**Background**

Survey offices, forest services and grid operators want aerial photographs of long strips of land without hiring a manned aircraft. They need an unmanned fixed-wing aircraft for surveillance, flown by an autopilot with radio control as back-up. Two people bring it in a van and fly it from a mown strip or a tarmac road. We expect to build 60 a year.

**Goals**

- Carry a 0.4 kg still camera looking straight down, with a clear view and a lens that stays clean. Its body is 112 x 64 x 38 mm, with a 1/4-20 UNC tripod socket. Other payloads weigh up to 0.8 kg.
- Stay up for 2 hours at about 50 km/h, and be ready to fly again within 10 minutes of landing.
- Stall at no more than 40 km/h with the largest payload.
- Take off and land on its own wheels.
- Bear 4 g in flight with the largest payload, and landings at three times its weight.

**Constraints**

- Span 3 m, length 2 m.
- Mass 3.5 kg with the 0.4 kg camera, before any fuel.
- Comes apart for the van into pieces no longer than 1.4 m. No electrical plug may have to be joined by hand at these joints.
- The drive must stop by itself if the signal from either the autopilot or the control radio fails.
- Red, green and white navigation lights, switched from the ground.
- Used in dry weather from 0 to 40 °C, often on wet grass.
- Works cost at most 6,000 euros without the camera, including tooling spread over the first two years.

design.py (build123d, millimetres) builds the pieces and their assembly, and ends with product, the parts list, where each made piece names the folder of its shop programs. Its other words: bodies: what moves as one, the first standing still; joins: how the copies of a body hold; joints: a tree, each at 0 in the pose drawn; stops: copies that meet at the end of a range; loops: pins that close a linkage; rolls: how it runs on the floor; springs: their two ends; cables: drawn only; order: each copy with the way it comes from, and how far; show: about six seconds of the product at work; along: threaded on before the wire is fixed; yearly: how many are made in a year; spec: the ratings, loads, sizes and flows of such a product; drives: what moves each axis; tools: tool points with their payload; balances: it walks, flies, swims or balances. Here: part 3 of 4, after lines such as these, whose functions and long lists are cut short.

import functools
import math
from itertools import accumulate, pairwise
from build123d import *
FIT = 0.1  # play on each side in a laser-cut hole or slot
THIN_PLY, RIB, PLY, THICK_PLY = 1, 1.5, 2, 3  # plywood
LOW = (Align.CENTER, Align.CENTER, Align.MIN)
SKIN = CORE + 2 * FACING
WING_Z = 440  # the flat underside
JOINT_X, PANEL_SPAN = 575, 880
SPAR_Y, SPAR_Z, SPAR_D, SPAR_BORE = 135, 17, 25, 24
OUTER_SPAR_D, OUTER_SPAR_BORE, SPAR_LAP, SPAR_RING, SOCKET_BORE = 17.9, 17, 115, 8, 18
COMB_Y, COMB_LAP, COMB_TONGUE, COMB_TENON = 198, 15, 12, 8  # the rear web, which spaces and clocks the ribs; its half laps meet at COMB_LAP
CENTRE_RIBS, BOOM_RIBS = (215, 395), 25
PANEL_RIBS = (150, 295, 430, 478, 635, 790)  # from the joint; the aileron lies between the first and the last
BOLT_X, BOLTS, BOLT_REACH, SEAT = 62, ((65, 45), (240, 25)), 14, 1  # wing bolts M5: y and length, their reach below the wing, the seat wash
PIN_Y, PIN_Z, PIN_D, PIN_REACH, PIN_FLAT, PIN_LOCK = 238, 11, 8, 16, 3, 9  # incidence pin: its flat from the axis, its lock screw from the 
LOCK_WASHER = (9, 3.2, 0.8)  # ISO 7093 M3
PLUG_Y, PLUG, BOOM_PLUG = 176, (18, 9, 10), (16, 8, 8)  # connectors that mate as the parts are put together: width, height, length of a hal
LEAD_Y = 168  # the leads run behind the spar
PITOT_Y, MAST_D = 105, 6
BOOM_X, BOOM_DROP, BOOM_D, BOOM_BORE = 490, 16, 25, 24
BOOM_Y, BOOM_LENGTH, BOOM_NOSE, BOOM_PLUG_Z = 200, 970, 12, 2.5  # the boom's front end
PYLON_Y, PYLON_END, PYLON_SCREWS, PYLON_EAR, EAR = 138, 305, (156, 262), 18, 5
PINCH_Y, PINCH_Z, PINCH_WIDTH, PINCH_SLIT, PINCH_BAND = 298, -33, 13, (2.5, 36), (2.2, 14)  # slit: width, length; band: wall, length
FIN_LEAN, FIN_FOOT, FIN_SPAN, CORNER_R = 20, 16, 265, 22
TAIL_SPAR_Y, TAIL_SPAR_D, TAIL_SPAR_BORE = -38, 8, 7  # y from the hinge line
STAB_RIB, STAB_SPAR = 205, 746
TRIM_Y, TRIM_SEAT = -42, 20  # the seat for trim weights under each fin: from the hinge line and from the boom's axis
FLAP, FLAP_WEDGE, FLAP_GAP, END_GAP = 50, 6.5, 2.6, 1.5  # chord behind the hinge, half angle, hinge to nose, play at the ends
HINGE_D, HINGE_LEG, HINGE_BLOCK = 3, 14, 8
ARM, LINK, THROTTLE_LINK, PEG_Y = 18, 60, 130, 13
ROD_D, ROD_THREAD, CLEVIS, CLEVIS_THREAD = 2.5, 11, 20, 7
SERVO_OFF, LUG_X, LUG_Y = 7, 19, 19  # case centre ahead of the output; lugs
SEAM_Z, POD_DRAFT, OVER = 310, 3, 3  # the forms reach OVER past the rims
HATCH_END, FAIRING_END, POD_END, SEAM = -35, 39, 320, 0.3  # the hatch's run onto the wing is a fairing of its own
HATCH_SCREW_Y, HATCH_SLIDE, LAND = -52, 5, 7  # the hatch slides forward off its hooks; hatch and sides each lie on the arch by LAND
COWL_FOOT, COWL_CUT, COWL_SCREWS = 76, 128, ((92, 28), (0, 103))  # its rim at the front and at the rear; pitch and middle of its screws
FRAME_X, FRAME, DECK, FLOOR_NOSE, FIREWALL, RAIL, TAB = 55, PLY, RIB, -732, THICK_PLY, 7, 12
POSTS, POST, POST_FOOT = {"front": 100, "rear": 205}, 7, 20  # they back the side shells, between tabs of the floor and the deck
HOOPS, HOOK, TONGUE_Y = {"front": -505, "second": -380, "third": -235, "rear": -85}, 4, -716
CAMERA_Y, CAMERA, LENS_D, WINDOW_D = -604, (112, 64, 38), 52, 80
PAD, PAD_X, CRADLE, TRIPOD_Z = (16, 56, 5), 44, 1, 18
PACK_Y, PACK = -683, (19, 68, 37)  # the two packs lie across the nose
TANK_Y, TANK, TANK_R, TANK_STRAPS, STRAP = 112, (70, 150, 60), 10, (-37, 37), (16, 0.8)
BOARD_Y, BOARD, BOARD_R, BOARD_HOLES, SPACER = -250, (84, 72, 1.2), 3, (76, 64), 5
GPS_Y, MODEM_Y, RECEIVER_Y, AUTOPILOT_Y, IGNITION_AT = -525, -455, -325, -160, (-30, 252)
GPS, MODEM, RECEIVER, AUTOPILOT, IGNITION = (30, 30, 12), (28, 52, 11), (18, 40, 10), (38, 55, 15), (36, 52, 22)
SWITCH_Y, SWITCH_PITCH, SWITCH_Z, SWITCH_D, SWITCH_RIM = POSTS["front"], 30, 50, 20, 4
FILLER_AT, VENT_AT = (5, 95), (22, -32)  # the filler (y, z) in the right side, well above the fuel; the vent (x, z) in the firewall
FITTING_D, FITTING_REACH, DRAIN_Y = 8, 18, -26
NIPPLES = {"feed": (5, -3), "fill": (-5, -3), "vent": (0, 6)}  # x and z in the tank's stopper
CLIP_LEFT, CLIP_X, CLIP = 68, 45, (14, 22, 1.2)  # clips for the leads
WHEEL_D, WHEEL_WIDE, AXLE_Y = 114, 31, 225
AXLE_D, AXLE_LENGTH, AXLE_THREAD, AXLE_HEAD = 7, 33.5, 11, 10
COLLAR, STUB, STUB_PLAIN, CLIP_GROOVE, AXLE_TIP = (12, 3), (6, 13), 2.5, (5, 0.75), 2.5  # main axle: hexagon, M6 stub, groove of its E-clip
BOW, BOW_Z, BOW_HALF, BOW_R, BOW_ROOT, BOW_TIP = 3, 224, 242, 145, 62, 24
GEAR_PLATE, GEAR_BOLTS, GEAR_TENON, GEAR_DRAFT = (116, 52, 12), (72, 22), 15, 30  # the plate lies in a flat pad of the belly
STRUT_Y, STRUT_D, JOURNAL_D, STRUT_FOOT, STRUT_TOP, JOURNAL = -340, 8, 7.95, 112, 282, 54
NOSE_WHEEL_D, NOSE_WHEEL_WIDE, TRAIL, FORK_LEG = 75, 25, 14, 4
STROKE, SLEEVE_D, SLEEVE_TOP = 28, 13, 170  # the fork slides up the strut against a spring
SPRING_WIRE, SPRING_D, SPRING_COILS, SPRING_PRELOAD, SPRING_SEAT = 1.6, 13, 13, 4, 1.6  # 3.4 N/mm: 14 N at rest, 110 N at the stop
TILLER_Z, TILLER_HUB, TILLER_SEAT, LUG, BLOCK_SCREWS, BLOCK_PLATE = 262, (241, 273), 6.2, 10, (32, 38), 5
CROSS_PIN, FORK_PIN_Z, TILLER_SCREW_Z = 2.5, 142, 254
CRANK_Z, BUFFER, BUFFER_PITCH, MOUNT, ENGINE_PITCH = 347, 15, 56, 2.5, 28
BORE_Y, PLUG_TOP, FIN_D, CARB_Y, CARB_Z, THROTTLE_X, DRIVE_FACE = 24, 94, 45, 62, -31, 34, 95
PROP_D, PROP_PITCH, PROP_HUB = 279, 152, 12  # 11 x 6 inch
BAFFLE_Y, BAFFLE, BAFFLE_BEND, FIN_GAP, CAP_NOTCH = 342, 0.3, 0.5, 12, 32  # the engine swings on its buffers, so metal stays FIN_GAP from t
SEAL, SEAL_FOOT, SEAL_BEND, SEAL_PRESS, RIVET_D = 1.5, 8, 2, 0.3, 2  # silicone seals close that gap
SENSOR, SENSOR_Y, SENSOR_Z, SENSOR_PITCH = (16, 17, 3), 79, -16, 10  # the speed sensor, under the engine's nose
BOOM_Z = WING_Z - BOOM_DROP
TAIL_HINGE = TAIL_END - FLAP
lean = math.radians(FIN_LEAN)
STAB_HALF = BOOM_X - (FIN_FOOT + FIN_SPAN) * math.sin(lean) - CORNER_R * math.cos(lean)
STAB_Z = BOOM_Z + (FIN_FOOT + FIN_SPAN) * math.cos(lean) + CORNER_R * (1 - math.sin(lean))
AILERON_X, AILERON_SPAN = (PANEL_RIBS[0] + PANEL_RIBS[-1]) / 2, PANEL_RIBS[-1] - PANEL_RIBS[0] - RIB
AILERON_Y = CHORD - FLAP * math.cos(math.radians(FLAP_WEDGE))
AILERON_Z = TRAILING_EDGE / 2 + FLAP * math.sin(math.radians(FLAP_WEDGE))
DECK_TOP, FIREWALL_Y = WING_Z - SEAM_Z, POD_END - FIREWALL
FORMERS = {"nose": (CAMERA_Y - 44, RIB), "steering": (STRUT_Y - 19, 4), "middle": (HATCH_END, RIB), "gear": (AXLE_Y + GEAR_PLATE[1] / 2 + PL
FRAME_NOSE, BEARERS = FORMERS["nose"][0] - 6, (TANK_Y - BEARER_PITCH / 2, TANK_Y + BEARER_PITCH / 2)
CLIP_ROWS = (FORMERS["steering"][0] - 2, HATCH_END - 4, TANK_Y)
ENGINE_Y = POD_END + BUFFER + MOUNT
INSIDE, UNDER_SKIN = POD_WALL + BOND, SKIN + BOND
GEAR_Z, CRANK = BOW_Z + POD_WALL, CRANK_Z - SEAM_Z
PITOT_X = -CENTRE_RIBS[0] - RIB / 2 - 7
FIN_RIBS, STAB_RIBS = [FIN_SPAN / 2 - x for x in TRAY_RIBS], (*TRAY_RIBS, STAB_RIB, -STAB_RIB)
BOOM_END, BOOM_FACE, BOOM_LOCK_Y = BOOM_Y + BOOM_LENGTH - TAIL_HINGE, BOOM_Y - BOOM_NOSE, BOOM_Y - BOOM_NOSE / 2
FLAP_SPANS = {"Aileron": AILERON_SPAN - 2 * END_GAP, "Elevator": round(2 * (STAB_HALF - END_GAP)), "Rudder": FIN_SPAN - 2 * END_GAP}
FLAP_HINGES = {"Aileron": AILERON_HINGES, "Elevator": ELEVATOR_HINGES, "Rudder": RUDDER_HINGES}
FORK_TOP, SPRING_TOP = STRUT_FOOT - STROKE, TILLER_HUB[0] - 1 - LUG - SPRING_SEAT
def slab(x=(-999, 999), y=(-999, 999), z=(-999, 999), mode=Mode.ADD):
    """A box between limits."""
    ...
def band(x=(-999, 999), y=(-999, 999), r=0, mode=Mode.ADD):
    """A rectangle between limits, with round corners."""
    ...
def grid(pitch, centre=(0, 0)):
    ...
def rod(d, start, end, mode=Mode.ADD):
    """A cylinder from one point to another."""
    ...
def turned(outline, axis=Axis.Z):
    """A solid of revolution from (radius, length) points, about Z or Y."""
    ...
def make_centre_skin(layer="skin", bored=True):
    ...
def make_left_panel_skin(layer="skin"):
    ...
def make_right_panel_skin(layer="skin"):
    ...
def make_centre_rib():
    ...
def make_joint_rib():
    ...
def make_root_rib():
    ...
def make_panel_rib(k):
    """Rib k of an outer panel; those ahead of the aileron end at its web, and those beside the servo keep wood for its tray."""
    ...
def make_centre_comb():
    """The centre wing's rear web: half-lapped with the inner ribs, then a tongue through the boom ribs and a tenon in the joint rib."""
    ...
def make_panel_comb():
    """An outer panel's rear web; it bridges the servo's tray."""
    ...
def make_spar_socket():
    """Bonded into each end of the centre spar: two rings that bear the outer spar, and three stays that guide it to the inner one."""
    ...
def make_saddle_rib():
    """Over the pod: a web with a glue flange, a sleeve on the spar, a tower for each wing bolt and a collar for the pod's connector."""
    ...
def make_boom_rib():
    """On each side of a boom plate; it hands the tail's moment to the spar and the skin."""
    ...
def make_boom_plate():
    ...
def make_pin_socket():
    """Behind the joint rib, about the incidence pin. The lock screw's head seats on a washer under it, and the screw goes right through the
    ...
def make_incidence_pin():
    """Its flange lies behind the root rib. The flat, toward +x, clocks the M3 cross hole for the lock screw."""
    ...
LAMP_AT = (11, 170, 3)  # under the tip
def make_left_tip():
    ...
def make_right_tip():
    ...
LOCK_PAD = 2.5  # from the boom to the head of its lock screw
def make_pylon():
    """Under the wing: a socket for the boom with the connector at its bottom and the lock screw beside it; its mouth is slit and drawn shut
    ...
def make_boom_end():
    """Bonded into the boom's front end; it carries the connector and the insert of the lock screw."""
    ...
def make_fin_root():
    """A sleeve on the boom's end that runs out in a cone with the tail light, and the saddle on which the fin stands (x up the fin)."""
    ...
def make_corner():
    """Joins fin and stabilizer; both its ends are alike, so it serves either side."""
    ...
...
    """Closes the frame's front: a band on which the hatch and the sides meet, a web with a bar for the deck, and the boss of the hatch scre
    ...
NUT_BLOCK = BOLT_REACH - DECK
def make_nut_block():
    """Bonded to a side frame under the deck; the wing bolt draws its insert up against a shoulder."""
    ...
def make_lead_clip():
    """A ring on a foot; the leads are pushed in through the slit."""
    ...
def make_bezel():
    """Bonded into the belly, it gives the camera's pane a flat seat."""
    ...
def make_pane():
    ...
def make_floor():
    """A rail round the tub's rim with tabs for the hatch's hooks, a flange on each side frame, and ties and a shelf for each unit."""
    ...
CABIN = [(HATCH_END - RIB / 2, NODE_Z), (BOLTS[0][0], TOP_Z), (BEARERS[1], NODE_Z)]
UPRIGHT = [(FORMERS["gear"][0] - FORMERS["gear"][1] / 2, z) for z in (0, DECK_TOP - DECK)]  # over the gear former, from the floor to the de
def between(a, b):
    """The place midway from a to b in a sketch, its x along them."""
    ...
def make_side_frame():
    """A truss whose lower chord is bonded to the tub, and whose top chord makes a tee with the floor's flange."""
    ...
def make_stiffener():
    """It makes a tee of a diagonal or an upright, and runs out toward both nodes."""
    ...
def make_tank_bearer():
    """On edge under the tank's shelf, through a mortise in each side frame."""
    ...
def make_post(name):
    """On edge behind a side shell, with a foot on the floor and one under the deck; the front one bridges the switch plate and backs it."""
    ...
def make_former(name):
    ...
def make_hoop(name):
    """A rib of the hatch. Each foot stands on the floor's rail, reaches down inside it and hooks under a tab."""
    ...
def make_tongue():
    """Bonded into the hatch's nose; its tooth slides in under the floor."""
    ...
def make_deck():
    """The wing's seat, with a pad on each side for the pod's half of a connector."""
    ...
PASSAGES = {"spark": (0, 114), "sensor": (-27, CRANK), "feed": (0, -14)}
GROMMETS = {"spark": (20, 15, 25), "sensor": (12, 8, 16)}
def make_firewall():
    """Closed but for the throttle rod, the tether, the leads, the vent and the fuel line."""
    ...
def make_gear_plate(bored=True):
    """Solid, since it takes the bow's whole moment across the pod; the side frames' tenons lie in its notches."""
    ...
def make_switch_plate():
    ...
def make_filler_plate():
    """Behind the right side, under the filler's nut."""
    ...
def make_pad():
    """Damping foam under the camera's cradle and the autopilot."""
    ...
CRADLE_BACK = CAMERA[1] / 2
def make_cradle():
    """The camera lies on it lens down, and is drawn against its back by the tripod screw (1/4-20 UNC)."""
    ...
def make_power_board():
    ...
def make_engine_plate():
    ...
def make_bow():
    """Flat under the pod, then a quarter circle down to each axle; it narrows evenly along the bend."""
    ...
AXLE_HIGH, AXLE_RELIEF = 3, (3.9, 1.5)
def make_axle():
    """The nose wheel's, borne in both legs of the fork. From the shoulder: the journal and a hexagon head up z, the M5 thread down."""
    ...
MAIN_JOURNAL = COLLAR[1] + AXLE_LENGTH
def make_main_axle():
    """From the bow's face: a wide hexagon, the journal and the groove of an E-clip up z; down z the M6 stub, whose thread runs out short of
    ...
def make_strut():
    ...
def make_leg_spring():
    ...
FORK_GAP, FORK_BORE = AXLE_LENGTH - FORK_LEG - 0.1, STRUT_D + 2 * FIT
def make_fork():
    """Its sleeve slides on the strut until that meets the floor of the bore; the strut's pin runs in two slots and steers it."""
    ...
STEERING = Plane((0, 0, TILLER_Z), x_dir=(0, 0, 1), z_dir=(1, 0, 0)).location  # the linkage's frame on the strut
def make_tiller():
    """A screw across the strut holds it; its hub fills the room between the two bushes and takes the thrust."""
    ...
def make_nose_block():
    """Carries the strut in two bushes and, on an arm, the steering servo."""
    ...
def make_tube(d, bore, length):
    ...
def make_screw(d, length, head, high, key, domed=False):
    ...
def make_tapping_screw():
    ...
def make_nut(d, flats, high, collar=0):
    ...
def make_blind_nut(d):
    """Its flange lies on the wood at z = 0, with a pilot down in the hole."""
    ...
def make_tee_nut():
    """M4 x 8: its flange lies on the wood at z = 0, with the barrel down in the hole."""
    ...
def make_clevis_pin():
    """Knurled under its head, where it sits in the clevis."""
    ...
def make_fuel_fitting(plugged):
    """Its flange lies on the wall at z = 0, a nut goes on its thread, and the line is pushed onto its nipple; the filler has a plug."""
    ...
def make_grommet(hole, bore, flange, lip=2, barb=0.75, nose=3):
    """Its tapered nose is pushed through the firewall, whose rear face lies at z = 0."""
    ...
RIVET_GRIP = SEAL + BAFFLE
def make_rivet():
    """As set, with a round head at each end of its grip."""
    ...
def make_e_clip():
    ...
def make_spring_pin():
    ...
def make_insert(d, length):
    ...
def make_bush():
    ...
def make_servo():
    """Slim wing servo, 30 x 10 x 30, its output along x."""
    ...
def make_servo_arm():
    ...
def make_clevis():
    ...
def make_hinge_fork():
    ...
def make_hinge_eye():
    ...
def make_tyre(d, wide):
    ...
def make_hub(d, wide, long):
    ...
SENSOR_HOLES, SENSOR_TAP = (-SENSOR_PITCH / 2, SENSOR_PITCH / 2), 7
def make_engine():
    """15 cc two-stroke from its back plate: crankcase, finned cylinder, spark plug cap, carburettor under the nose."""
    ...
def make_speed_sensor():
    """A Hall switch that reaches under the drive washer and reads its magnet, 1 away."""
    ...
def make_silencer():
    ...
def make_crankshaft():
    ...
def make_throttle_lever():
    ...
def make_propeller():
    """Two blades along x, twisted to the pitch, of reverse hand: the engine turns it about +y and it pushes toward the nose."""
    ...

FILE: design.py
def make_buffer():
    with BuildPart() as buffer:
        add(turned([(0, -10), (2, -10), (2, 0), (BUFFER / 2, 0), (BUFFER / 2, BUFFER), (2, BUFFER), (2, BUFFER + 10), (0, BUFFER + 10)]))
    return buffer.part


def make_case(size, r=2):
    """A unit in its case, standing on z = 0."""
    with BuildPart() as case:
        Box(*size, align=LOW)
        fillet(case.edges(), r)
    return case.part


def make_tank():
    """Its stopper faces the nose, so that the weighted pickup lies at the rear, where the fuel runs in a climb."""
    with BuildPart() as tank:
        add(make_case(TANK, TANK_R))
        rod(26, (0, 0, TANK[2] / 2), (0, -TANK[1] / 2 - 10, TANK[2] / 2))
        for x, z in NIPPLES.values():
            rod(3.5, (x, 0, TANK[2] / 2 + z), (x, -TANK[1] / 2 - 20, TANK[2] / 2 + z))
        add(Pos(0, 0, 1) * make_case([v - 2 for v in TANK], TANK_R - 1), mode=Mode.SUBTRACT)
    return tank.part


def make_strap(wide, high, r):
    """Closed round a unit and its shelf; z = 0 is the shelf's top."""
    with BuildPart() as strap:
        with BuildSketch(Plane.XZ):
            for more, mode in ((STRAP[1], Mode.ADD), (0, Mode.SUBTRACT)):
                band((-wide / 2 - more, wide / 2 + more), (-PLY - more, high + more), r + more, mode)
                band((-wide / 2 - more, wide / 2 + more), (-PLY - more, 5 + r), mode=mode)
        extrude(amount=STRAP[0] / 2, both=True)
    return strap.part


def make_camera():
    with BuildPart() as camera:
        add(make_case(CAMERA, 3))
        add(turned([(0, -40), (17, -40), (19, -44), (23, -44), (23, -24), (LENS_D / 2, -24), (LENS_D / 2, 1), (0, 1)]))
        rod(6.35, (0, CAMERA[1] / 2, TRIPOD_Z), (0, CAMERA[1] / 2 - 7, TRIPOD_Z), Mode.SUBTRACT)  # 1/4-20 UNC tripod socket
    return camera.part


def make_modem():
    with BuildPart() as modem:
        add(make_case(MODEM))
        rod(8, (0, -18, 10), (0, -18, 24))
        rod(5, (0, -18, 24), (0, -18, 95))
    return modem.part


def make_airspeed_sensor():
    """Inside the wing; the pitot tube's mast plugs into it from below."""
    with BuildPart() as sensor:
        slab((-7, 7), (-10, 10), (UNDER_SKIN, 9))
        rod(MAST_D + FIT, (0, 0, 0), (0, 0, 6), Mode.SUBTRACT)
    return sensor.part


def make_pitot_tube():
    with BuildPart() as probe:
        rod(MAST_D, (0, 0, 6), (0, 0, -25))
        rod(4, (0, 0, -22), (0, -42, -22))
        rod(1.5, (0, -30, -22), (0, -42, -22), Mode.SUBTRACT)
    return probe.part


def make_plug(size, flange=0):
    """One half of a connector, from the joint's face along x."""
    wide, high, long = size
    with BuildPart() as plug:
        slab((0, long), (-wide / 2, wide / 2), (-high / 2, high / 2))
        if flange:
            slab((PLY, PLY + 1), (-wide / 2 - flange, wide / 2 + flange), (-high / 2, high / 2))
    return plug.part


def make_lamp():
    with BuildPart() as lamp:
        add(turned([(0, 0), (2.9, 0), (2.9, 1), (2.5, 1), (2.5, 6.1), (0, 6.1)]))
        with Locations((0, 0, 6.1)):
            Sphere(2.5)
        slab((-1.5, 1.5), (-0.25, 0.25), (-4, 0))
    return lamp.part


def make_switch():
    r = SWITCH_D / 2
    with BuildPart() as switch:
        add(turned([(0, -14), (r - 0.15, -14), (r - 0.15, 0), (11.5, 0), (11.5, 1), (10.5, 2), (8.3, 2), (7, 3.5), (0, 3.5)]))
        with BuildSketch(Plane.XZ):  # sprung wings
            for s in (1, -1):
                Polygon((s * (r - 1), -SWITCH_PANEL), (s * (r + 0.5), -SWITCH_PANEL), (s * (r - 0.3), -12), (s * (r - 1), -12), align=None)
        extrude(amount=2, both=True)
        for y in (-3.5, 3.5):
            slab((-2.4, 2.4), (y - 0.4, y + 0.4), (-22, -13))
    return switch.part


# ---------------------------------------------------------------- where things stand; of a pair, the left comes first

HANDS = (1, -1)
WING, POD, ENGINE, NOSE_LEG = Pos(0, 0, WING_Z), Pos(0, 0, SEAM_Z), Pos(0, ENGINE_Y, CRANK_Z), Pos(0, STRUT_Y, 0)
STAB, OVERTURNED = Pos(0, TAIL_HINGE, STAB_Z), Rot(180, 0, 0)
UP, DOWN, LEFT, RIGHT, AFT, FORE = (0, 0, 1), (0, 0, -1), (1, 0, 0), (-1, 0, 0), (0, 1, 0), (0, -1, 0)


def facing(way, *at):
    """A place whose z points that way."""
    return Plane(at, z_dir=way).location


def lengthwise(x, thick=0):
    """For a rib or frame with its middle at x."""
    return Plane.YZ.offset(x - thick / 2).location


def athwart(y):
    """For a former or web with its rear face at y."""
    return Plane.XZ.offset(-y).location


def outboard(x, thick):
    return [WING * lengthwise(hand * x, thick) for hand in HANDS]


FINS = [Plane(
    (hand * BOOM_X, TAIL_HINGE, BOOM_Z), x_dir=(-hand * math.sin(lean), 0, math.cos(lean)), z_dir=(-math.cos(lean), 0, -hand * math.sin(lean)),
).location for hand in HANDS]
AILERONS = [WING * Pos(hand * (JOINT_X + AILERON_X), AILERON_Y, AILERON_Z) for hand in HANDS]
RUDDERS = [fin * Pos(FIN_FOOT + FIN_SPAN / 2, 0, 0) * Rot(0, turn, 0) for fin, turn in zip(FINS, (180, 0))]
THROTTLE = ENGINE * Plane((THROTTLE_X, CARB_Y, CARB_Z), x_dir=RIGHT, z_dir=DOWN).location


class Linkage:
    """Servo arm, rod and lever form a parallelogram; hand is the side of the rod on which the servo lies."""

    def __init__(self, name, frame, hand, throw, flap=None, droop=0, link=LINK):
        self.name, self.frame, self.hand, self.throw, self.link = name, frame, hand, throw, link
        output, tilt, over = frame * Pos(0, -link, 0), Rot(-droop, 0, 0), 90 - 90 * hand
        self.lever, self.servo, self.arm = frame * tilt, output * Rot(0, over, 0), output * tilt * Rot(0, 0, over)
        self.tray = output * Pos(0, -SERVO_OFF, 0) * Rot(0, 0, over)
        self.screws = [self.tray * Pos(LUG_X, y, -1) * OVERTURNED for y in (-LUG_Y, LUG_Y)]
        self.rod = output * Pos((tilt * Pos(0, 0, -ARM)).position)
        self.clevises = [self.rod, self.rod * Pos(0, link, 0) * Rot(0, 0, 180)]
        self.hinges = [Pos(x, 0, 0) for x in FLAP_HINGES.get(flap, ())]


LINKAGES = [
    Linkage("left aileron", AILERONS[0], -1, 20, "Aileron", FLAP_WEDGE),
    Linkage("right aileron", AILERONS[1], 1, 20, "Aileron", FLAP_WEDGE),
    Linkage("elevator", STAB, 1, 20, "Elevator"),
    Linkage("left rudder", RUDDERS[0], 1, 25, "Rudder"),
    Linkage("right rudder", RUDDERS[1], -1, 25, "Rudder"),
    Linkage("steering", NOSE_LEG * STEERING, 1, 30),
    Linkage("throttle", THROTTLE, 1, 37.5, link=THROTTLE_LINK),
]
SURFACES = LINKAGES[:5]
PYLON_HOLES = [(hand * BOOM_X + x, y) for hand in HANDS for x in (-PYLON_EAR, PYLON_EAR) for y in PYLON_SCREWS]
BOARD_POSTS, BLOCK_HOLES = grid(BOARD_HOLES, (0, BOARD_Y)), grid(BLOCK_SCREWS, (0, sum(TILLER_HUB) / 2))
BUFFERS = grid((BUFFER_PITCH, BUFFER_PITCH), (0, CRANK_Z))
AXLES = [*[facing((hand, 0, 0), hand * BOW_HALF, AXLE_Y, WHEEL_D / 2) for hand in HANDS], facing(LEFT, -FORK_GAP / 2, STRUT_Y + TRAIL, NOSE_WHEEL_D / 2)]
WHEELS = [axle * Pos(0, 0, z) for axle, z in zip(AXLES, [COLLAR[1] + AXLE_LENGTH / 2] * 2 + [FORK_GAP / 2])]
CRADLE_AT = POD * Pos(0, CAMERA_Y, PAD[2])
TIPS = [WING * Pos(hand * (JOINT_X + PANEL_SPAN), 0, 0) for hand in HANDS]
LAMPS = [*[tip * Pos(hand * LAMP_AT[0], *LAMP_AT[1:]) * OVERTURNED for tip, hand in zip(TIPS, HANDS)], *[fin * facing(AFT, 0, FLAP - 9, 0) for fin in FINS]]
PACK_BAY = POD * Pos(0, PACK_Y, 0) * Rot(0, 0, -90)
PACKS = [PACK_BAY * Pos(hand * PACK[0] / 2, 0, 0) for hand in HANDS]
NUT_BLOCKS = [WING * Pos(hand * BOLT_X, y, -DECK) * Rot(0, 0, 90 - 90 * hand) for y, _ in BOLTS for hand in HANDS]
CLIPS = [*[(CLIP_LEFT, y) for y in CLIP_ROWS[:2]], *[(-CLIP_X, y) for y in CLIP_ROWS], (CLIP_X, CLIP_ROWS[1])]
BOOM_PLUGS = [Pos(hand * BOOM_X, BOOM_FACE, BOOM_Z + BOOM_PLUG_Z) for hand in HANDS]
BOOM_LOCKS = [Pos(hand * BOOM_X, BOOM_LOCK_Y, BOOM_Z - BOOM_D / 2) * OVERTURNED for hand in HANDS]
TRIM_SEATS = [fin * facing(RIGHT, -TRIM_SEAT, TRIM_Y, 0) for fin in FINS]
FITTING_PLACES = [POD * FILLER_PLANE.location, POD * facing(AFT, VENT_AT[0], POD_END, VENT_AT[1])]
GROMMET_PLACES = [POD * facing(AFT, PASSAGES[name][0], POD_END, PASSAGES[name][1]) for name in GROMMETS]
STIFFENERS = [POD * lengthwise(hand * (FRAME_X + FRAME / 2)) * between(a, b) * Rot(90 * hand, 0, 0) for hand in HANDS for a, b in (*pairwise(CABIN), UPRIGHT)]
WING_LOCKS = [WING * Pos(hand * (JOINT_X - PIN_LOCK), PIN_Y, SKIN) * OVERTURNED for hand in HANDS]
RIVETS = [
    *[POD * facing(AFT, hand * SEAL_RIVET_X, BAFFLE_BACK + SEAL, SEAL_Z + z) for hand in HANDS for z in SEAL_RIVETS],
    *[POD * Pos(x, y, COWL_FOOT + RIVET_GRIP) for x, y in SILL_RIVETS],
]
PANELS, FIN_SKINS, WASHER = [WING * Pos(hand * JOINT_X, 0, 0) for hand in HANDS], [fin * Pos(FIN_FOOT, 0, 0) for fin in FINS], 1
ENGINE_HOLES, SPRING_WASHER = [ENGINE * facing(FORE, x, -MOUNT, z) for x, z in grid((ENGINE_PITCH, ENGINE_PITCH))], 0.9

if __name__ == "__main__":
    centre_rib, joint_rib, root_rib, saddle_rib, boom_plate = make_centre_rib(), make_joint_rib(), make_root_rib(), make_saddle_rib(), make_boom_plate()
    rib_1, rib_2, rib_3, rib_4 = make_panel_rib(0), make_panel_rib(1), make_panel_rib(2), make_panel_rib(3)
    rib_5, rib_6, tip_rib, boom_rib = make_panel_rib(4), make_panel_rib(5), make_panel_rib(6), make_boom_rib()

    lower_fin_rib, upper_fin_rib, nut_block, lead_clip, pack = make_lower_fin_rib(), make_upper_fin_rib(), make_nut_block(), make_lead_clip(), make_case(PACK)
    pin_socket, incidence_pin, aileron_web, aileron, plug = make_pin_socket(), make_incidence_pin(), make_aileron_web(), make_aileron(), make_plug(PLUG, 3)
    pylon, fin_root, corner, stabilizer_rib = make_pylon(), make_fin_root(), make_corner(), make_stabilizer_rib()
    rudder_web, rudder, horn, servo_tray, push_rod = make_rudder_web(), make_rudder(), make_horn(), make_servo_tray(), make_push_rod()
    servo, servo_arm, clevis, hinge_fork, hinge_eye = make_servo(), make_servo_arm(), make_clevis(), make_hinge_fork(), make_hinge_eye()
    side_frame, pad, bush, buffer, lamp, switch = make_side_frame(), make_pad(), make_bush(), make_buffer(), make_lamp(), make_switch()
    outer_spar = make_tube(OUTER_SPAR_D, OUTER_SPAR_BORE, SPAR_LAP + PANEL_SPAN + 5)
    boom, fin_spar, spacer = make_tube(BOOM_D, BOOM_BORE, BOOM_LENGTH), make_tube(TAIL_SPAR_D, TAIL_SPAR_BORE, FIN_SPAN - 1), make_tube(6, 3.2, SPACER)
    tyre, hub, tank_strap = make_tyre(WHEEL_D, WHEEL_WIDE), make_hub(WHEEL_D, WHEEL_WIDE, AXLE_LENGTH - 0.5), make_strap(TANK[0], TANK[2], TANK_R)
    m3x8, m3x10, m3x12 = make_screw(3, 8, 5.7, 1.65, 2, True), make_screw(3, 10, 5.7, 1.65, 2, True), make_screw(3, 12, 5.7, 1.65, 2, True)
    m3x20, washer_m3, washer_m5, spring_washer = make_screw(3, 20, 5.5, 3, 2.5), make_tube(7, 3.2, 0.5), make_tube(10, 5.3, SEAT), make_tube(7.6, 4.1, SPRING_WASHER)
    m4x10, m4x16, tapping_screw = make_screw(4, 10, 7, 4, 3), make_screw(4, 16, 7.6, 2.2, 2.5, True), make_tapping_screw()
    front_bolt, rear_bolt = make_screw(5, BOLTS[0][1], 8.5, 5, 4), make_screw(5, BOLTS[1][1], 8.5, 5, 4)
    nut_m3, nut_m4, nut_m5 = make_nut(3, 5.5, 2.4, 4), make_nut(4, 7, 3.2, 5), make_nut(5, 8, 4.7, 6.2)
    blind_m3, tee_nut, insert_m3, long_insert = make_blind_nut(3), make_tee_nut(), make_insert(3, 4), make_insert(5, 10)
    clevis_pin, jam_nut = make_clevis_pin(), make_nut(ROD_D, 5, 2)
    panel_comb, spar_socket, wing_block, tail_block = make_panel_comb(), make_spar_socket(), make_wing_hinge_block(), make_tail_hinge_block()
    aileron_facing, elevator_facing, rudder_facing = (make_flap_facing(kind) for kind in FLAP_SPANS)
    boom_end, boom_plug, deck_plug, main_axle, e_clip = make_boom_end(), make_plug(BOOM_PLUG), make_plug(PLUG), make_main_axle(), make_e_clip()
    m3x30, m4x6, insert_m4, nut_m6 = make_screw(3, 30, 5.7, 1.65, 2, True), make_screw(4, 6, 7.6, 2.2, 2.5, True), make_insert(4, 6), make_nut(6, 10, 5.2, 7)
    large_washer, washer_m6, fitting_nut = make_tube(12, 4.3, WASHER), make_tube(12, 6.4, 1.6), make_nut(FITTING_D, 11, 3)
    m3x16, lock_washer, rivet, side_seal = make_screw(3, 16, 5.7, 1.65, 2, True), make_tube(*LOCK_WASHER), make_rivet(), make_side_seal()
    tank_bearer, stiffener, front_post, rear_post = make_tank_bearer(), make_stiffener(), make_post("front"), make_post("rear")
    assembly = Compound(children=[
        POD * Pos(0, 0, -PLY) * make_floor(),  # Floor-1
        *[POD * lengthwise(hand * FRAME_X, FRAME) * side_frame for hand in HANDS],  # Side frame
        *[place * Pos(0, 0, -RIB / 2) * stiffener for place in STIFFENERS],  # Stiffener
        POD * athwart(FORMERS["nose"][0]) * make_former("nose"),  # Nose former-1
        POD * athwart(FORMERS["steering"][0]) * make_former("steering"),  # Steering former-1
        POD * athwart(FORMERS["middle"][0]) * make_former("middle"),  # Middle former-1
        POD * athwart(FORMERS["gear"][0]) * make_former("gear"),  # Gear former-1
        *[POD * athwart(y + PLY / 2) * tank_bearer for y in BEARERS],  # Tank bearer
        POD * athwart(POD_END) * make_firewall(),  # Firewall-1
        GROMMET_PLACES[0] * make_grommet(*GROMMETS["spark"]),  # Spark grommet-1
        GROMMET_PLACES[1] * make_grommet(*GROMMETS["sensor"]),  # Sensor grommet-1
        POD * make_arch(),  # Arch-1
        WING * Pos(0, 0, -DECK) * make_deck(),  # Deck-1
        *[WING * Pos(hand * BOLT_X, LEAD_Y, 0) * Rot(0, 90, 0) * deck_plug for hand in HANDS],  # Deck socket
        Pos(0, AXLE_Y, GEAR_Z) * make_gear_plate(),  # Gear plate-1
        POD * make_tub(),  # Tub-1
        POD * make_bezel(),  # Bezel-1
        POD * Pos(0, CAMERA_Y, WINDOW_Z) * make_pane(),  # Pane-1
        POD * make_left_side(),  # Left side-1
        POD * make_right_side(),  # Right side-1
        *[POD * Pos(0, POSTS["front"], 0) * Rot(0, 0, 90 - 90 * hand) * athwart(RIB / 2) * front_post for hand in HANDS],  # Front post
        *[POD * Pos(0, POSTS["rear"], 0) * Rot(0, 0, 90 - 90 * hand) * athwart(RIB / 2) * rear_post for hand in HANDS],  # Rear post
        POD * SWITCH_PLANE.location * Pos(0, 0, -SWITCH_PANEL) * make_switch_plate(),  # Switch plate-1
        *[POD * place * switch for place in SWITCH_PLACES],  # Switch
        FITTING_PLACES[0] * Pos(0, 0, -SWITCH_PANEL) * make_filler_plate(),  # Filler plate-1
        FITTING_PLACES[0] * make_fuel_fitting(True),  # Filler-1
        FITTING_PLACES[1] * make_fuel_fitting(False),  # Vent-1
        *[place * Pos(0, 0, -wall) * OVERTURNED * fitting_nut for place, wall in zip(FITTING_PLACES, (SWITCH_PANEL, FIREWALL))],  # Fitting nut
        *[POD * Pos(x, y, 0) * lead_clip for x, y in CLIPS],  # Lead clip
        POD * make_hatch(),  # Hatch-1
        POD * athwart(HOOPS["front"]) * make_hoop("front"),  # Front hoop-1
        POD * athwart(HOOPS["second"]) * make_hoop("second"),  # Second hoop-1
        POD * athwart(HOOPS["third"]) * make_hoop("third"),  # Third hoop-1
        POD * athwart(HOOPS["rear"]) * make_hoop("rear"),  # Rear hoop-1
        POD * lengthwise(0, THICK_PLY) * make_tongue(),  # Tongue-1
        POD * Pos(0, HATCH_SCREW_Y, CROWN - INSIDE) * make_insert(5, 6),  # Insert M5-1
        POD * Pos(0, HATCH_SCREW_Y, CROWN) * make_tube(15, 5.3, WASHER),  # Hatch washer-1
        POD * Pos(0, HATCH_SCREW_Y, CROWN + WASHER) * make_screw(5, 8, 9.5, 2.75, 3, True),  # Hatch screw-1
        POD * make_cowl(),  # Cowl-1
        POD * make_baffle(),  # Baffle-1
        *[POD * Pos(hand * GATE, BAFFLE_BACK, SEAL_Z) * Rot(0, 90 - 90 * hand, 0) * side_seal for hand in HANDS],  # Side seal
        POD * Pos(0, 0, COWL_FOOT + BAFFLE) * make_sill_seal(),  # Sill seal-1
        *[place * rivet for place in RIVETS],  # Seal rivet
        *[POD * facing(AFT, x, BAFFLE_BACK, z) * m3x30 for x, z in COWL_HOLES],  # Cowl screw
        *[POD * facing(FORE, x, FIREWALL_Y, z) * blind_m3 for x, z in COWL_HOLES],  # Cowl nut
        WING * make_centre_skin(),  # Centre skin-1
        WING * make_centre_skin("facing"),  # Centre facing-1
        WING * make_centre_skin("lining"),  # Centre lining-1
        WING * facing(LEFT, -JOINT_X, SPAR_Y, SPAR_Z) * make_tube(SPAR_D, SPAR_BORE, 2 * JOINT_X),  # Centre spar-1
        *[WING * facing((-hand, 0, 0), hand * JOINT_X, SPAR_Y, SPAR_Z) * spar_socket for hand in HANDS],  # Spar socket
        WING * athwart(COMB_Y + THIN_PLY / 2) * make_centre_comb(),  # Centre comb-1
        *[WING * Pos(hand * BOLT_X, LEAD_Y, 0) * Rot(0, -90, 0) * deck_plug for hand in HANDS],  # Deck plug
        *[place * saddle_rib for place in outboard(BOLT_X, 0)],  # Saddle rib
        *[place * centre_rib for x in CENTRE_RIBS for place in outboard(x, RIB)],  # Centre rib
        *[place * boom_rib for x in (BOOM_X - BOOM_RIBS, BOOM_X + BOOM_RIBS) for place in outboard(x, PLY)],  # Boom rib
        *[place * joint_rib for place in outboard(JOINT_X - PLY / 2, PLY)],  # Joint rib
        *[WING * Pos(hand * BOOM_X, 0, SKIN) * boom_plate for hand in HANDS],  # Boom plate
        *[WING * Pos(x, y, SKIN + THICK_PLY) * blind_m3 for x, y in PYLON_HOLES],  # Pylon nut
        *[WING * Pos(hand * (JOINT_X - PIN_LOCK), PIN_Y, PIN_Z) * pin_socket for hand in HANDS],  # Pin socket
        *[place * lock_washer for place in WING_LOCKS],  # Lock washer
        *[place * Pos(0, 0, LOCK_WASHER[2]) * m3x16 for place in WING_LOCKS],  # Lock screw
        *[WING * Pos(hand * JOINT_X, PLUG_Y, SPAR_Z) * Rot(0, 0, 90 + 90 * hand) * plug for hand in HANDS],  # Wing socket
        WING * Pos(PITOT_X, PITOT_Y, 0) * make_airspeed_sensor(),  # Airspeed sensor-1
        WING * Pos(PITOT_X, PITOT_Y, 0) * make_pitot_tube(),  # Pitot tube-1
        POD * make_fairing(),  # Fairing-1
        *[WING * Pos(hand * BOLT_X, BOLTS[0][0], BOLTS[0][1] - BOLT_REACH) * front_bolt for hand in HANDS],  # Front wing bolt
        *[WING * Pos(hand * BOLT_X, BOLTS[1][0], BOLTS[1][1] - BOLT_REACH) * rear_bolt for hand in HANDS],  # Rear wing bolt
        *[WING * Pos(hand * BOLT_X, y, 0) * washer_m5 for y, _ in BOLTS for hand in HANDS],  # Seat washer
        *[place * nut_block for place in NUT_BLOCKS],  # Nut block
        *[place * Pos(0, 0, -NUT_BLOCK) * OVERTURNED * long_insert for place in NUT_BLOCKS],  # Wing insert
        PANELS[0] * make_left_panel_skin(),  # Left panel skin-1
        PANELS[0] * make_left_panel_skin("facing"),  # Left panel facing-1
        PANELS[0] * make_left_panel_skin("lining"),  # Left panel lining-1
        PANELS[1] * make_right_panel_skin(),  # Right panel skin-1
        PANELS[1] * make_right_panel_skin("facing"),  # Right panel facing-1
        PANELS[1] * make_right_panel_skin("lining"),  # Right panel lining-1
        *[WING * facing((hand, 0, 0), hand * (JOINT_X - SPAR_LAP), SPAR_Y, SPAR_Z) * outer_spar for hand in HANDS],  # Outer spar
        *[place * root_rib for place in outboard(JOINT_X + PLY / 2, PLY)],  # Root rib
        *[panel * Pos(0, COMB_Y, 0) * Rot(0, 0, 90 - 90 * hand) * athwart(THIN_PLY / 2) * panel_comb for panel, hand in zip(PANELS, HANDS)],  # Panel comb
        *[place * rib_1 for place in outboard(JOINT_X + PANEL_RIBS[0], RIB)],  # Panel rib A
        *[place * rib_2 for place in outboard(JOINT_X + PANEL_RIBS[1], RIB)],  # Panel rib B
        *[place * rib_3 for place in outboard(JOINT_X + PANEL_RIBS[2], RIB)],  # Panel rib C
        *[place * rib_4 for place in outboard(JOINT_X + PANEL_RIBS[3], RIB)],  # Panel rib D
        *[place * rib_5 for place in outboard(JOINT_X + PANEL_RIBS[4], RIB)],  # Panel rib E
        *[place * rib_6 for place in outboard(JOINT_X + PANEL_RIBS[5], RIB)],  # Panel rib F
        *[place * tip_rib for place in outboard(JOINT_X + PANEL_SPAN - RIB / 2, RIB)],  # Tip rib
        *[WING * Plane((hand * (JOINT_X + PLY), PIN_Y, PIN_Z), x_dir=DOWN, z_dir=(-hand, 0, 0)).location * incidence_pin for hand in HANDS],  # Incidence pin
        *[WING * Pos(hand * JOINT_X, PLUG_Y, SPAR_Z) * Rot(0, 0, 90 - 90 * hand) * plug for hand in HANDS],  # Wing plug
        *[frame * athwart(-FLAP_GAP) * aileron_web for frame in AILERONS],  # Aileron web
        *[link.frame * at * lengthwise(0, HINGE_BLOCK) * wing_block for link in SURFACES[:2] for at in link.hinges],  # Wing hinge block
        TIPS[0] * make_left_tip(),  # Left tip-1
        TIPS[1] * make_right_tip(),  # Right tip-1
        LAMPS[0] * lamp,  # Red lamp-1
        LAMPS[1] * lamp,  # Green lamp-1
        *[place * lamp for place in LAMPS[2:]],  # Tail lamp
        *[WING * Pos(hand * BOOM_X, 0, 0) * pylon for hand in HANDS],  # Pylon
        *[WING * Pos(x, y, -EAR) * OVERTURNED * m3x12 for x, y in PYLON_HOLES],  # Pylon screw
        *[WING * facing(LEFT, hand * BOOM_X + PINCH_WIDTH / 2 + 0.5, PINCH_Y, PINCH_Z) * m3x20 for hand in HANDS],  # Pinch screw
        *[WING * facing(RIGHT, hand * BOOM_X - PINCH_WIDTH / 2 - 0.5, PINCH_Y, PINCH_Z) * nut_m3 for hand in HANDS],  # Pinch nut
        *[WING * facing(way, hand * BOOM_X + way[0] * PINCH_WIDTH / 2, PINCH_Y, PINCH_Z) * washer_m3 for way in (LEFT, RIGHT) for hand in HANDS],  # Pinch washer
        *[facing(AFT, hand * BOOM_X, BOOM_Y, BOOM_Z) * boom for hand in HANDS],  # Boom
        *[Pos(hand * BOOM_X, BOOM_Y, BOOM_Z) * boom_end for hand in HANDS],  # Boom end
        *[place * Pos(0, 0, -0.2) * insert_m3 for place in BOOM_LOCKS],  # Boom insert
        *[place * Pos(0, 0, LOCK_PAD) * m3x8 for place in BOOM_LOCKS],  # Boom screw
        *[place * Rot(0, 0, -90) * boom_plug for place in BOOM_PLUGS],  # Boom socket
        *[place * Rot(0, 0, 90) * boom_plug for place in BOOM_PLUGS],  # Boom plug
        *[fin * fin_root for fin in FINS],  # Fin root
        *[place * insert_m4 for place in TRIM_SEATS],  # Trim insert
        *[place * m4x6 for place in TRIM_SEATS],  # Trim screw
        *[fin * facing(LEFT, FIN_FOOT, TAIL_SPAR_Y, 0) * fin_spar for fin in FINS],  # Fin spar
        *[fin * lengthwise(FIN_FOOT + FIN_RIBS[0], RIB) * lower_fin_rib for fin in FINS],  # Lower fin rib
        *[fin * lengthwise(FIN_FOOT + FIN_RIBS[1], RIB) * upper_fin_rib for fin in FINS],  # Upper fin rib
        *[frame * athwart(-FLAP_GAP) * rudder_web for frame in RUDDERS],  # Rudder web
        FIN_SKINS[0] * make_left_fin_skin(),  # Left fin skin-1
        FIN_SKINS[0] * make_left_fin_skin("facing"),  # Left fin facing-1
        FIN_SKINS[0] * make_left_fin_skin("lining"),  # Left fin lining-1
        FIN_SKINS[1] * make_right_fin_skin(),  # Right fin skin-1
        FIN_SKINS[1] * make_right_fin_skin("facing"),  # Right fin facing-1
        FIN_SKINS[1] * make_right_fin_skin("lining"),  # Right fin lining-1
        *[STAB * Pos(hand * STAB_HALF, 0, -CORNER_R) * Rot(0, min(hand, 0) * (90 - FIN_LEAN), 0) * corner for hand in HANDS],  # Corner
        STAB * make_stabilizer_skin(),  # Stabilizer skin-1
        STAB * make_stabilizer_skin("facing"),  # Stabilizer facing-1
        STAB * make_stabilizer_skin("lining"),  # Stabilizer lining-1
        STAB * facing(LEFT, -STAB_SPAR / 2, TAIL_SPAR_Y, 0) * make_tube(TAIL_SPAR_D, TAIL_SPAR_BORE, STAB_SPAR),  # Stabilizer spar-1
        *[STAB * lengthwise(x, RIB) * stabilizer_rib for x in STAB_RIBS],  # Stabilizer rib
        STAB * athwart(-FLAP_GAP) * make_elevator_web(),  # Elevator web-1
        *[link.frame * at * lengthwise(0, HINGE_BLOCK) * tail_block for link in SURFACES[2:] for at in link.hinges],  # Tail hinge block
        *[link.lever * aileron for link in LINKAGES[:2]],  # Aileron
        STAB * make_elevator(),  # Elevator-1
        *[frame * rudder for frame in RUDDERS],  # Rudder
        *[link.lever * face * aileron_facing for link in SURFACES[:2] for face in FLAP_FACES],  # Aileron facing
        *[STAB * face * elevator_facing for face in FLAP_FACES],  # Elevator facing
        *[frame * face * rudder_facing for frame in RUDDERS for face in FLAP_FACES],  # Rudder facing
        *[link.lever * horn for link in SURFACES],  # Horn
        *[link.frame * at * hinge_fork for link in SURFACES for at in link.hinges],  # Hinge fork
        *[link.lever * at * hinge_eye for link in SURFACES for at in link.hinges],  # Hinge eye
        *[link.tray * servo_tray for link in (*SURFACES, LINKAGES[6])],  # Servo tray
        *[link.servo * servo for link in LINKAGES],  # Servo
        *[link.arm * servo_arm for link in LINKAGES],  # Servo arm
        *[place * tapping_screw for link in LINKAGES for place in link.screws],  # Servo screw
        *[link.rod * push_rod for link in LINKAGES[:6]],  # Push rod
        LINKAGES[6].rod * make_throttle_rod(),  # Throttle rod-1
        *[place * clevis for link in LINKAGES for place in link.clevises],  # Clevis
        *[link.rod * facing((-link.hand, 0, 0), 3 * link.hand, y, 0) * clevis_pin for link in LINKAGES for y in (0, link.link)],  # Clevis pin
        *[place * facing(AFT, 0, CLEVIS, 0) * jam_nut for link in LINKAGES for place in link.clevises],  # Jam nut
        Pos(0, AXLE_Y, 0) * make_bow(),  # Bow-1
        *[Pos(x, y, BOW_Z - BOW) * OVERTURNED * m4x16 for x, y in GEAR_HOLES],  # Bow screw
        *[Pos(x, y, GEAR_Z + GEAR_PLATE[2]) * tee_nut for x, y in GEAR_HOLES],  # Bow nut
        *[place * main_axle for place in AXLES[:2]],  # Main axle
        *[place * Pos(0, 0, -BOW) * OVERTURNED * washer_m6 for place in AXLES[:2]],  # Axle washer
        *[place * Pos(0, 0, -BOW - 1.6) * OVERTURNED * nut_m6 for place in AXLES[:2]],  # Main axle nut
        *[place * Pos(0, 0, MAIN_JOURNAL) * e_clip for place in AXLES[:2]],  # Axle clip
        AXLES[2] * make_axle(),  # Axle-1
        AXLES[2] * Pos(0, 0, -FORK_LEG) * OVERTURNED * nut_m5,  # Axle nut-1
        *[place * hub for place in WHEELS[:2]],  # Main hub
        *[place * tyre for place in WHEELS[:2]],  # Main tyre
        WHEELS[2] * make_hub(NOSE_WHEEL_D, NOSE_WHEEL_WIDE, FORK_GAP - 0.8),  # Nose hub-1
        WHEELS[2] * make_tyre(NOSE_WHEEL_D, NOSE_WHEEL_WIDE),  # Nose tyre-1
        NOSE_LEG * make_fork(),  # Fork-1
        NOSE_LEG * Pos(0, 0, STRUT_FOOT) * make_strut(),  # Strut-1
        NOSE_LEG * STEERING * make_tiller(),  # Tiller-1
        facing(LEFT, TILLER_SEAT, STRUT_Y, TILLER_SCREW_Z) * m3x12,  # Tiller screw-1
        facing(LEFT, 6, STRUT_Y, FORK_PIN_Z) * make_spring_pin(),  # Cross pin-1
        NOSE_LEG * Pos(0, 0, SLEEVE_TOP) * make_leg_spring(),  # Leg spring-1
        NOSE_LEG * Pos(0, 0, SPRING_TOP) * make_tube(16, 8.4, SPRING_SEAT),  # Spring seat-1
        NOSE_LEG * make_nose_block(),  # Nose block-1
        *[facing(way, 0, STRUT_Y, z - way[2]) * bush for way, z in zip((UP, DOWN), TILLER_HUB)],  # Bush
        *[facing(AFT, x, FORMERS["steering"][0] + BLOCK_PLATE, z) * m3x12 for x, z in BLOCK_HOLES],  # Block screw
        *[facing(FORE, x, FORMERS["steering"][0] - FORMERS["steering"][1], z) * blind_m3 for x, z in BLOCK_HOLES],  # Block nut
        ENGINE * athwart(0) * make_engine_plate(),  # Engine plate-1
        *[facing(AFT, x, POD_END, z) * buffer for x, z in BUFFERS],  # Buffer
        *[facing(way, x, y, z) * nut_m4 for way, y in ((AFT, ENGINE_Y), (FORE, FIREWALL_Y - WASHER)) for x, z in BUFFERS],  # Buffer nut
        *[facing(FORE, x, FIREWALL_Y, z) * large_washer for x, z in BUFFERS],  # Buffer washer
        ENGINE * make_engine(),  # Engine-1
        ENGINE * make_silencer(),  # Silencer-1
        ENGINE * make_crankshaft(),  # Crankshaft-1
        THROTTLE * make_throttle_lever(),  # Throttle lever-1
        ENGINE * make_speed_sensor(),  # Speed sensor-1
        *[ENGINE * Pos(x, SENSOR_Y, SENSOR_Z - SENSOR[2]) * OVERTURNED * m3x8 for x in SENSOR_HOLES],  # Sensor screw
        *[place * spring_washer for place in ENGINE_HOLES],  # Spring washer
        *[place * Pos(0, 0, SPRING_WASHER) * m4x10 for place in ENGINE_HOLES],  # Engine screw
        ENGINE * Pos(0, DRIVE_FACE, 0) * make_propeller(),  # Propeller-1
        ENGINE * facing(AFT, 0, DRIVE_FACE + PROP_HUB, 0) * make_tube(16, 8.4, 1.6),  # Propeller washer-1
        ENGINE * facing(AFT, 0, DRIVE_FACE + PROP_HUB + 1.6, 0) * make_nut(8, 13, 6.8, 9.2),  # Propeller nut-1
        POD * Pos(0, TANK_Y, 0) * make_tank(),  # Tank-1
        *[POD * Pos(0, TANK_Y + y, 0) * tank_strap for y in TANK_STRAPS],  # Tank strap
        POD * Pos(*IGNITION_AT, 0) * make_case(IGNITION),  # Ignition-1
        PACKS[0] * pack,  # Flight pack-1
        PACKS[1] * pack,  # Ignition pack-1
        PACK_BAY * make_strap(2 * PACK[0], PACK[2], 2),  # Pack strap-1
        *[POD * Pos(hand * x, y, 0) * pad for x, y in ((PAD_X, CAMERA_Y), (PAD[0] / 2 + 1, AUTOPILOT_Y)) for hand in HANDS],  # Pad
        CRADLE_AT * make_cradle(),  # Cradle-1
        CRADLE_AT * Pos(0, 0, CRADLE) * make_camera(),  # Camera-1
        CRADLE_AT * facing(AFT, 0, CRADLE_BACK + CRADLE, CRADLE + TRIPOD_Z) * make_screw(6.35, 6.35, 11, 3.4, 4, True),  # Tripod screw-1
        POD * Pos(0, BOARD_Y, SPACER) * make_power_board(),  # Power board-1
        *[POD * Pos(x, y, 0) * spacer for x, y in BOARD_POSTS],  # Spacer
        *[POD * Pos(x, y, SPACER + BOARD[2]) * m3x10 for x, y in BOARD_POSTS],  # Board screw
        *[POD * Pos(x, y, -PLY) * OVERTURNED * blind_m3 for x, y in BOARD_POSTS],  # Board nut
        POD * Pos(0, AUTOPILOT_Y, PAD[2]) * make_case(AUTOPILOT),  # Autopilot-1
        POD * Pos(0, GPS_Y, 0) * make_case(GPS),  # Satellite receiver-1
        POD * Pos(0, MODEM_Y, 0) * make_modem(),  # Modem-1
        POD * Pos(0, RECEIVER_Y, 0) * make_case(RECEIVER),  # Control receiver-1
    ])


# ---------------------------------------------------------------- the product

PAINT, FOAM, DARK, NYLON = "#c8d3e2 paint", "#e6e4da plastic", "black plastic", "white plastic"


def made(material, finish, *names, **more):
    return {name: {"folder": name.lower().replace(" ", "_"), "material": material, "finish": finish, **more} for name in names}


def bought(what, *names, **more):
    return {name: {"bought": what, **more} for name in names}


def unit(what, name, grams, finish=DARK, **more):
    return bought(what, name, grams=grams, finish=finish, **more)


def thread(male, d, pitch, start, end):
    return {"male": male, "d": d, "pitch": pitch, "from": list(start), "to": list(end)}


def threaded_wire(name, link):
    ends = [thread(True, ROD_D, 0.45, (0, y, 0), (0, y + ROD_THREAD, 0)) for y in (ROD_GAP, link - ROD_GAP - ROD_THREAD)]
    return made("stainless steel 304", "stainless steel", name, threads=ends)


def nylon_bolt(name, length, grams):
    return unit(f"nylon cap screw M5 x {length}", name, grams, NYLON, material="PA6", threads=[thread(True, 5, 0.8, (0, 0, 0), (0, 0, -length))])


def copies(name, *numbers):
    return [f"{name}-{n}" for n in numbers]


def where(place, *at):
    return [round(v, 3) for v in (place * Pos(*at)).position] if at else where(place, 0, 0, 0)


def way_of(place, way):
    return [round(v, 5) for v in (place * Pos(*way)).position - place.position]

def put(names, way=UP, travel=30, place=Pos()):
    return {"put": [names] if isinstance(names, str) else names, "from": way_of(place, way), "travel": travel}


def steer_in(names, *moves):
    return {"put": names, "path": [list(move) for move in moves]}


def aside(name, steps, way, travel, place=Pos()):
    """Built on the bench, then put in as one."""
    return [{"group": name, "steps": steps}, put("@" + name, way, travel, place)]


def glued(piece, *others):
    return [[piece, other, "glue"] for other in others]


def hinge(name, moves, place, axis=LEFT, on="airframe", **more):
    return {"name": name, "type": "hinge", "on": on, "moves": moves, "at": where(place), "axis": way_of(place, axis), **more}


FORMER_NAMES = [f"{name.capitalize()} former" for name in FORMERS]
HOOP_NAMES = [f"{name.capitalize()} hoop" for name in HOOPS]
SKINS = ["Centre", "Left panel", "Right panel", "Left fin", "Right fin", "Stabilizer"]
PANEL_RIB_NAMES = [*[f"Panel rib {letter}" for letter in "ABCDEF"], "Tip rib"]
ENGINE_NAME = "petrol engine, two-stroke, 15 cc, 1.3 kW at 11000 rpm, with carburettor and silencer"
SERVO_NAME = "slim wing servo 30 x 10 x 30, metal gears, 7.2 V 1 A (6 to 8.4 V), stalls at 0.75 N m, 0.17 s/60 deg"
CLEVIS_NAME = "clevis M2.5, nylon, with a headed and knurled steel pin"
HINGE_NAME = "hinge point 3 x 33, nylon with steel pin"
FITTING_THREAD = [thread(True, FITTING_D, 0.75, (0, 0, 0), (0, 0, -7))]
CARBON = {"finish": "#2b2d30 plastic", "material": "carbon fibre"}

pieces = {
    **made(
        "plywood", "birch", "Floor", "Side frame", *FORMER_NAMES, "Firewall", "Deck", "Gear plate", "Switch plate", *HOOP_NAMES, "Tongue",
        "Stiffener", "Tank bearer", "Front post", "Rear post", "Filler plate",
    ),
    **made(
        "plywood", "birch", "Centre rib", "Joint rib", "Root rib", *PANEL_RIB_NAMES, "Boom rib", "Boom plate", "Lower fin rib", "Upper fin rib",
        "Stabilizer rib", "Centre comb", "Panel comb",
    ),
    **made("spruce", "spruce", "Aileron web", "Elevator web", "Rudder web", "Wing hinge block", "Tail hinge block"),
    **made("fabric", PAINT, "Tub", "Hatch", "Left side", "Right side"),  # carbon or glass sandwich in epoxy
    **made("foam", FOAM, *[f"{name} skin" for name in SKINS]),
    **made("fabric", PAINT, *[f"{name} facing" for name in (*SKINS, *FLAP_SPANS)]),
    **made("fabric", FOAM, *[f"{name} lining" for name in SKINS]),
    **made("PA12", PAINT, "Fairing", "Left tip", "Right tip", "Pylon", "Fin root", "Corner", "Cowl"),
    **made(
        "PA12", NYLON, "Saddle rib", "Pin socket", "Horn", "Servo tray", "Bezel", "Arch", "Spar socket", "Boom end", "Nose block", "Tiller", "Fork",
        "Nut block", "Lead clip",
    ),
    **made("foam", FOAM, "Aileron", "Elevator", "Rudder"),
    **made("foam", "dark grey plastic", "Pad"),
    **made("silicone", "dark grey rubber", "Side seal", "Sill seal"),
    **made("acrylic", "clear", "Pane"),
    **made("FR4", "green plastic", "Power board"),
    **made("aluminium 5052-H32", "aluminium", "Cradle", "Baffle"),
    **made("spring steel", "oiled spring steel", "Leg spring"),
    **made("aluminium 6061-T6", "aluminium", "Engine plate"),
    **made("aluminium 7075-T6", "#33373d paint", "Bow"),
    **made("aluminium 7075-T6", "aluminium", "Incidence pin", threads=[thread(False, 3, 0.5, *[(x, 0, PLY + PIN_LOCK) for x in (PIN_FLAT, -PIN_D / 2)])]),
    **made(
        "aluminium 7075-T6", "aluminium", "Strut",
        threads=[thread(False, 3, 0.5, *[(hand * STRUT_D / 2, 0, TILLER_SCREW_Z - STRUT_FOOT) for hand in HANDS])],
    ),
    **made("aluminium 7075-T6", "aluminium", "Main axle", threads=[thread(True, STUB[0], 1, (0, 0, -STUB_PLAIN), (0, 0, -STUB[1]))]),
    **made("aluminium 7075-T6", "aluminium", "Axle", threads=[thread(True, 5, 0.8, (0, 0, -AXLE_RELIEF[1]), (0, 0, -AXLE_THREAD))]),
    **threaded_wire("Push rod", LINK),
    **threaded_wire("Throttle rod", THROTTLE_LINK),
    **bought("carbon tube 25 x 24 x 1150, roll-wrapped with plies at 0 and 45 deg", "Centre spar", grams=69, **CARBON),
    **bought("carbon tube 18 x 17 x 1000, roll-wrapped with plies at 0 and 45 deg, ground to 17.9", "Outer spar", grams=38, **CARBON),
    **bought("carbon tube 25 x 24 x 970, roll-wrapped", "Boom", grams=58.2, **CARBON),
    **bought("carbon tube 8 x 7 x 264", "Fin spar", grams=4.8, **CARBON),
    **bought("carbon tube 8 x 7 x 746", "Stabilizer spar", grams=13.6, **CARBON),
    **unit(ENGINE_NAME, "Engine", 380, "aluminium", threads=[
        *[thread(False, 4, 0.7, (x, 0, z), (x, 9, z)) for x, z in grid((ENGINE_PITCH, ENGINE_PITCH))],
        *[thread(False, 3, 0.5, (x, SENSOR_Y, SENSOR_Z), (x, SENSOR_Y, SENSOR_Z + SENSOR_TAP)) for x in SENSOR_HOLES],
    ]),
    **unit(ENGINE_NAME, "Silencer", 70, "aluminium"),
    **unit(ENGINE_NAME, "Crankshaft", 97, "steel", threads=[thread(True, 8, 1, (0, DRIVE_FACE + 25, 0), (0, DRIVE_FACE + 8, 0))]),
    **unit(ENGINE_NAME, "Throttle lever", 3, "steel"),
    **unit("pusher propeller 11 x 6 inch, glass-filled nylon", "Propeller", 26, "#6f7378 plastic", material="PA6-GF30"),
    **unit("spark ignition module, 6.6 V 0.5 A, with Hall sensor", "Ignition", 100, "aluminium"),
    **unit("Hall speed sensor for engines, 4.5 to 24 V 5 mA, open collector, to 150 C", "Speed sensor", 1),
    **unit("push-in rubber grommet for a 20 mm hole, 20 x 15, 3 mm panel", "Spark grommet", 1.7, "black rubber", material="rubber", flexible=True),
    **unit("push-in rubber grommet for a 12 mm hole, 12 x 8, 3 mm panel", "Sensor grommet", 0.8, "black rubber", material="rubber", flexible=True),
    **unit(
        "rubber buffer mount 15 x 15 M4, two studs 10 mm", "Buffer", 8.2, "black rubber",
        threads=[thread(True, 4, 0.7, (0, 0, z), (0, 0, z + 10)) for z in (-10, BUFFER)],
    ),
    **unit("petrol tank 560 ml with three-line stopper, weighted pickup and filter", "Tank", 65, NYLON, material="HDPE"),
    **unit("fuel filler with plug, M8 x 0.75, for a line of 3 bore", "Filler", 1.7, "aluminium", threads=FITTING_THREAD),
    **unit("fuel vent, M8 x 0.75, for a line of 3 bore", "Vent", 1.4, "aluminium", threads=FITTING_THREAD),
    **unit("panel nut M8 x 0.75, aluminium", "Fitting nut", 0.4, "aluminium", threads=[thread(False, FITTING_D, 0.75, (0, 0, 0), (0, 0, 3))]),
    **unit("hook-and-loop strap 16 x 300", "Tank strap", 2, material="fabric"),
    **unit("hook-and-loop strap 16 x 240", "Pack strap", 1.6, material="fabric"),
    **unit("lithium-ion battery pack 2S 18650, 7.2 V 3400 mAh 10 A, with protection board and thermistor", "Flight pack", 100, "blue plastic"),
    **unit("LiFePO4 battery pack 2S 18650, 6.6 V 1500 mAh 3 A, with protection board and thermistor", "Ignition pack", 85, "blue plastic"),
    **unit("round rocker switch, hole 20, on-off, 10 A 250 V", "Switch", 5.7),
    **unit("autopilot with gyros, accelerometers and barometer, 5 V 0.4 A", "Autopilot", 20),
    **unit("satellite receiver with compass, 5 V 0.06 A", "Satellite receiver", 16),
    **unit("telemetry modem with whip aerial, 5 V 0.3 A", "Modem", 20),
    **unit("radio control receiver, 5 V 0.1 A", "Control receiver", 6),
    **unit("airspeed sensor, 5 V 5 mA", "Airspeed sensor", 3),
    **unit("pitot-static tube 4 mm on a mast", "Pitot tube", 3, "aluminium"),
    **unit(
        "daylight still camera with its own cell and a trigger socket", "Camera", 400,
        threads=[thread(False, 6.35, 1.27, (0, CAMERA[1] / 2, TRIPOD_Z), (0, CAMERA[1] / 2 - 7, TRIPOD_Z))],
    ),
    **unit("tripod screw 1/4-20 UNC x 1/4", "Tripod screw", 3, "steel", threads=[thread(True, 6.35, 1.27, (0, 0, 0), (0, 0, -6.35))]),
    **unit("six-pole wing connector, socket, 5 A", "Wing socket", 1.5, "green plastic"),
    **unit("six-pole wing connector, plug, 5 A", "Wing plug", 1.5, "green plastic"),
    **unit("twelve-pole self-aligning connector, socket, 3 A", "Deck socket", 2, "green plastic"),
    **unit("twelve-pole self-aligning connector, plug, 3 A", "Deck plug", 2, "green plastic"),
    **unit("eight-pole self-aligning connector, socket, 3 A", "Boom socket", 1.2, "green plastic"),
    **unit("eight-pole self-aligning connector, plug, 3 A", "Boom plug", 1.2, "green plastic"),
    **bought("LED 5", "Red lamp", finish="red plastic"),
    **bought("LED 5", "Green lamp", finish="green plastic"),
    **bought("LED 5", "Tail lamp", finish="clear"),
    **unit(SERVO_NAME, "Servo", 22),
    **unit(SERVO_NAME, "Servo arm", 1, NYLON),
    **unit(HINGE_NAME, "Hinge fork", 0.2, NYLON, material="PA6"),
    **unit(HINGE_NAME, "Hinge eye", 0.15, NYLON, material="PA6"),
    **unit(CLEVIS_NAME, "Clevis", 0.5, material="PA6", threads=[thread(False, ROD_D, 0.45, (0, 11, 0), (0, CLEVIS, 0))]),
    **unit(CLEVIS_NAME, "Clevis pin", 0.1, "steel"),
    **unit("light wheel 114 x 31, foam tyre on a nylon hub, bore 7.1", "Main hub", 12, material="PA6"),
    **unit("light wheel 114 x 31, foam tyre on a nylon hub, bore 7.1", "Main tyre", 28, "black rubber", material="foam"),
    **unit("light wheel 75 x 25, foam tyre on a nylon hub, bore 7.1", "Nose hub", 6, material="PA6"),
    **unit("light wheel 75 x 25, foam tyre on a nylon hub, bore 7.1", "Nose tyre", 10, "black rubber", material="foam"),
    **unit("flanged plain bush 8 x 10 x 5.5, flange 15, plastic", "Bush", 0.37),
    **unit("round spacer M3 x 5, bore 3.2, outside 6, nylon", "Spacer", 0.12, NYLON),
    **nylon_bolt("Front wing bolt", BOLTS[0][1], 1.3),
    **nylon_bolt("Rear wing bolt", BOLTS[1][1], 0.8),
    **bought(
        "flanged anchor nut M3 with a knurled pilot, for bonding to thin board", "Pylon nut", "Block nut", "Board nut", "Cowl nut", grams=0.7, finish="zinc steel",
        threads=[thread(False, 3, 0.5, (0, 0, -1.8), (0, 0, 2))],
    ),
    **unit("tee nut M4 x 8, four prongs, steel", "Bow nut", 2, "zinc steel", material="mild steel", threads=[thread(False, 4, 0.7, (0, 0, -6.9), (0, 0, 1.1))]),
    **unit("spring lock washer M4, DIN 127 B, 4.1 x 7.6 x 0.9", "Spring washer", 0.186, "zinc steel", material="zinc steel"),
    **unit("large or penny washer ISO7093 M3, 9 x 0.8, zinc steel", "Lock washer", 0.35, "zinc steel", material="mild steel"),
    **unit("large or penny washer ISO7093 M4, 12 x 1, zinc steel", "Buffer washer", 0.77, "zinc steel", material="mild steel"),
    **unit("large or penny washer ISO7093 M5, 15 x 1, blackened steel", "Hatch washer", 1.21, "blackened steel", material="mild steel"),
    # Steel screws in metal threads are set with thread locker, and those that are undone in the field have a nylon patch; neither is drawn
    **bought("TAPPING 2.2x6.5", "Servo screw"),
    **bought("ISO7380 M3x8", "Boom screw", "Sensor screw"),
    **bought("ISO7380 M3x12", "Pylon screw", "Block screw", "Tiller screw"),
    **bought("ISO7380 M3x10", "Board screw"),
    **bought("ISO7380 M3x16", "Lock screw"),
    **bought("ISO7380 M3x30", "Cowl screw"),
    **bought("ISO7380 M4x6", "Trim screw"),
    **bought("ISO7380 M4x16", "Bow screw"),
    **bought("ISO7380 M5x8", "Hatch screw", finish="blackened steel"),
    **bought("ISO4762 M3x20", "Pinch screw"),
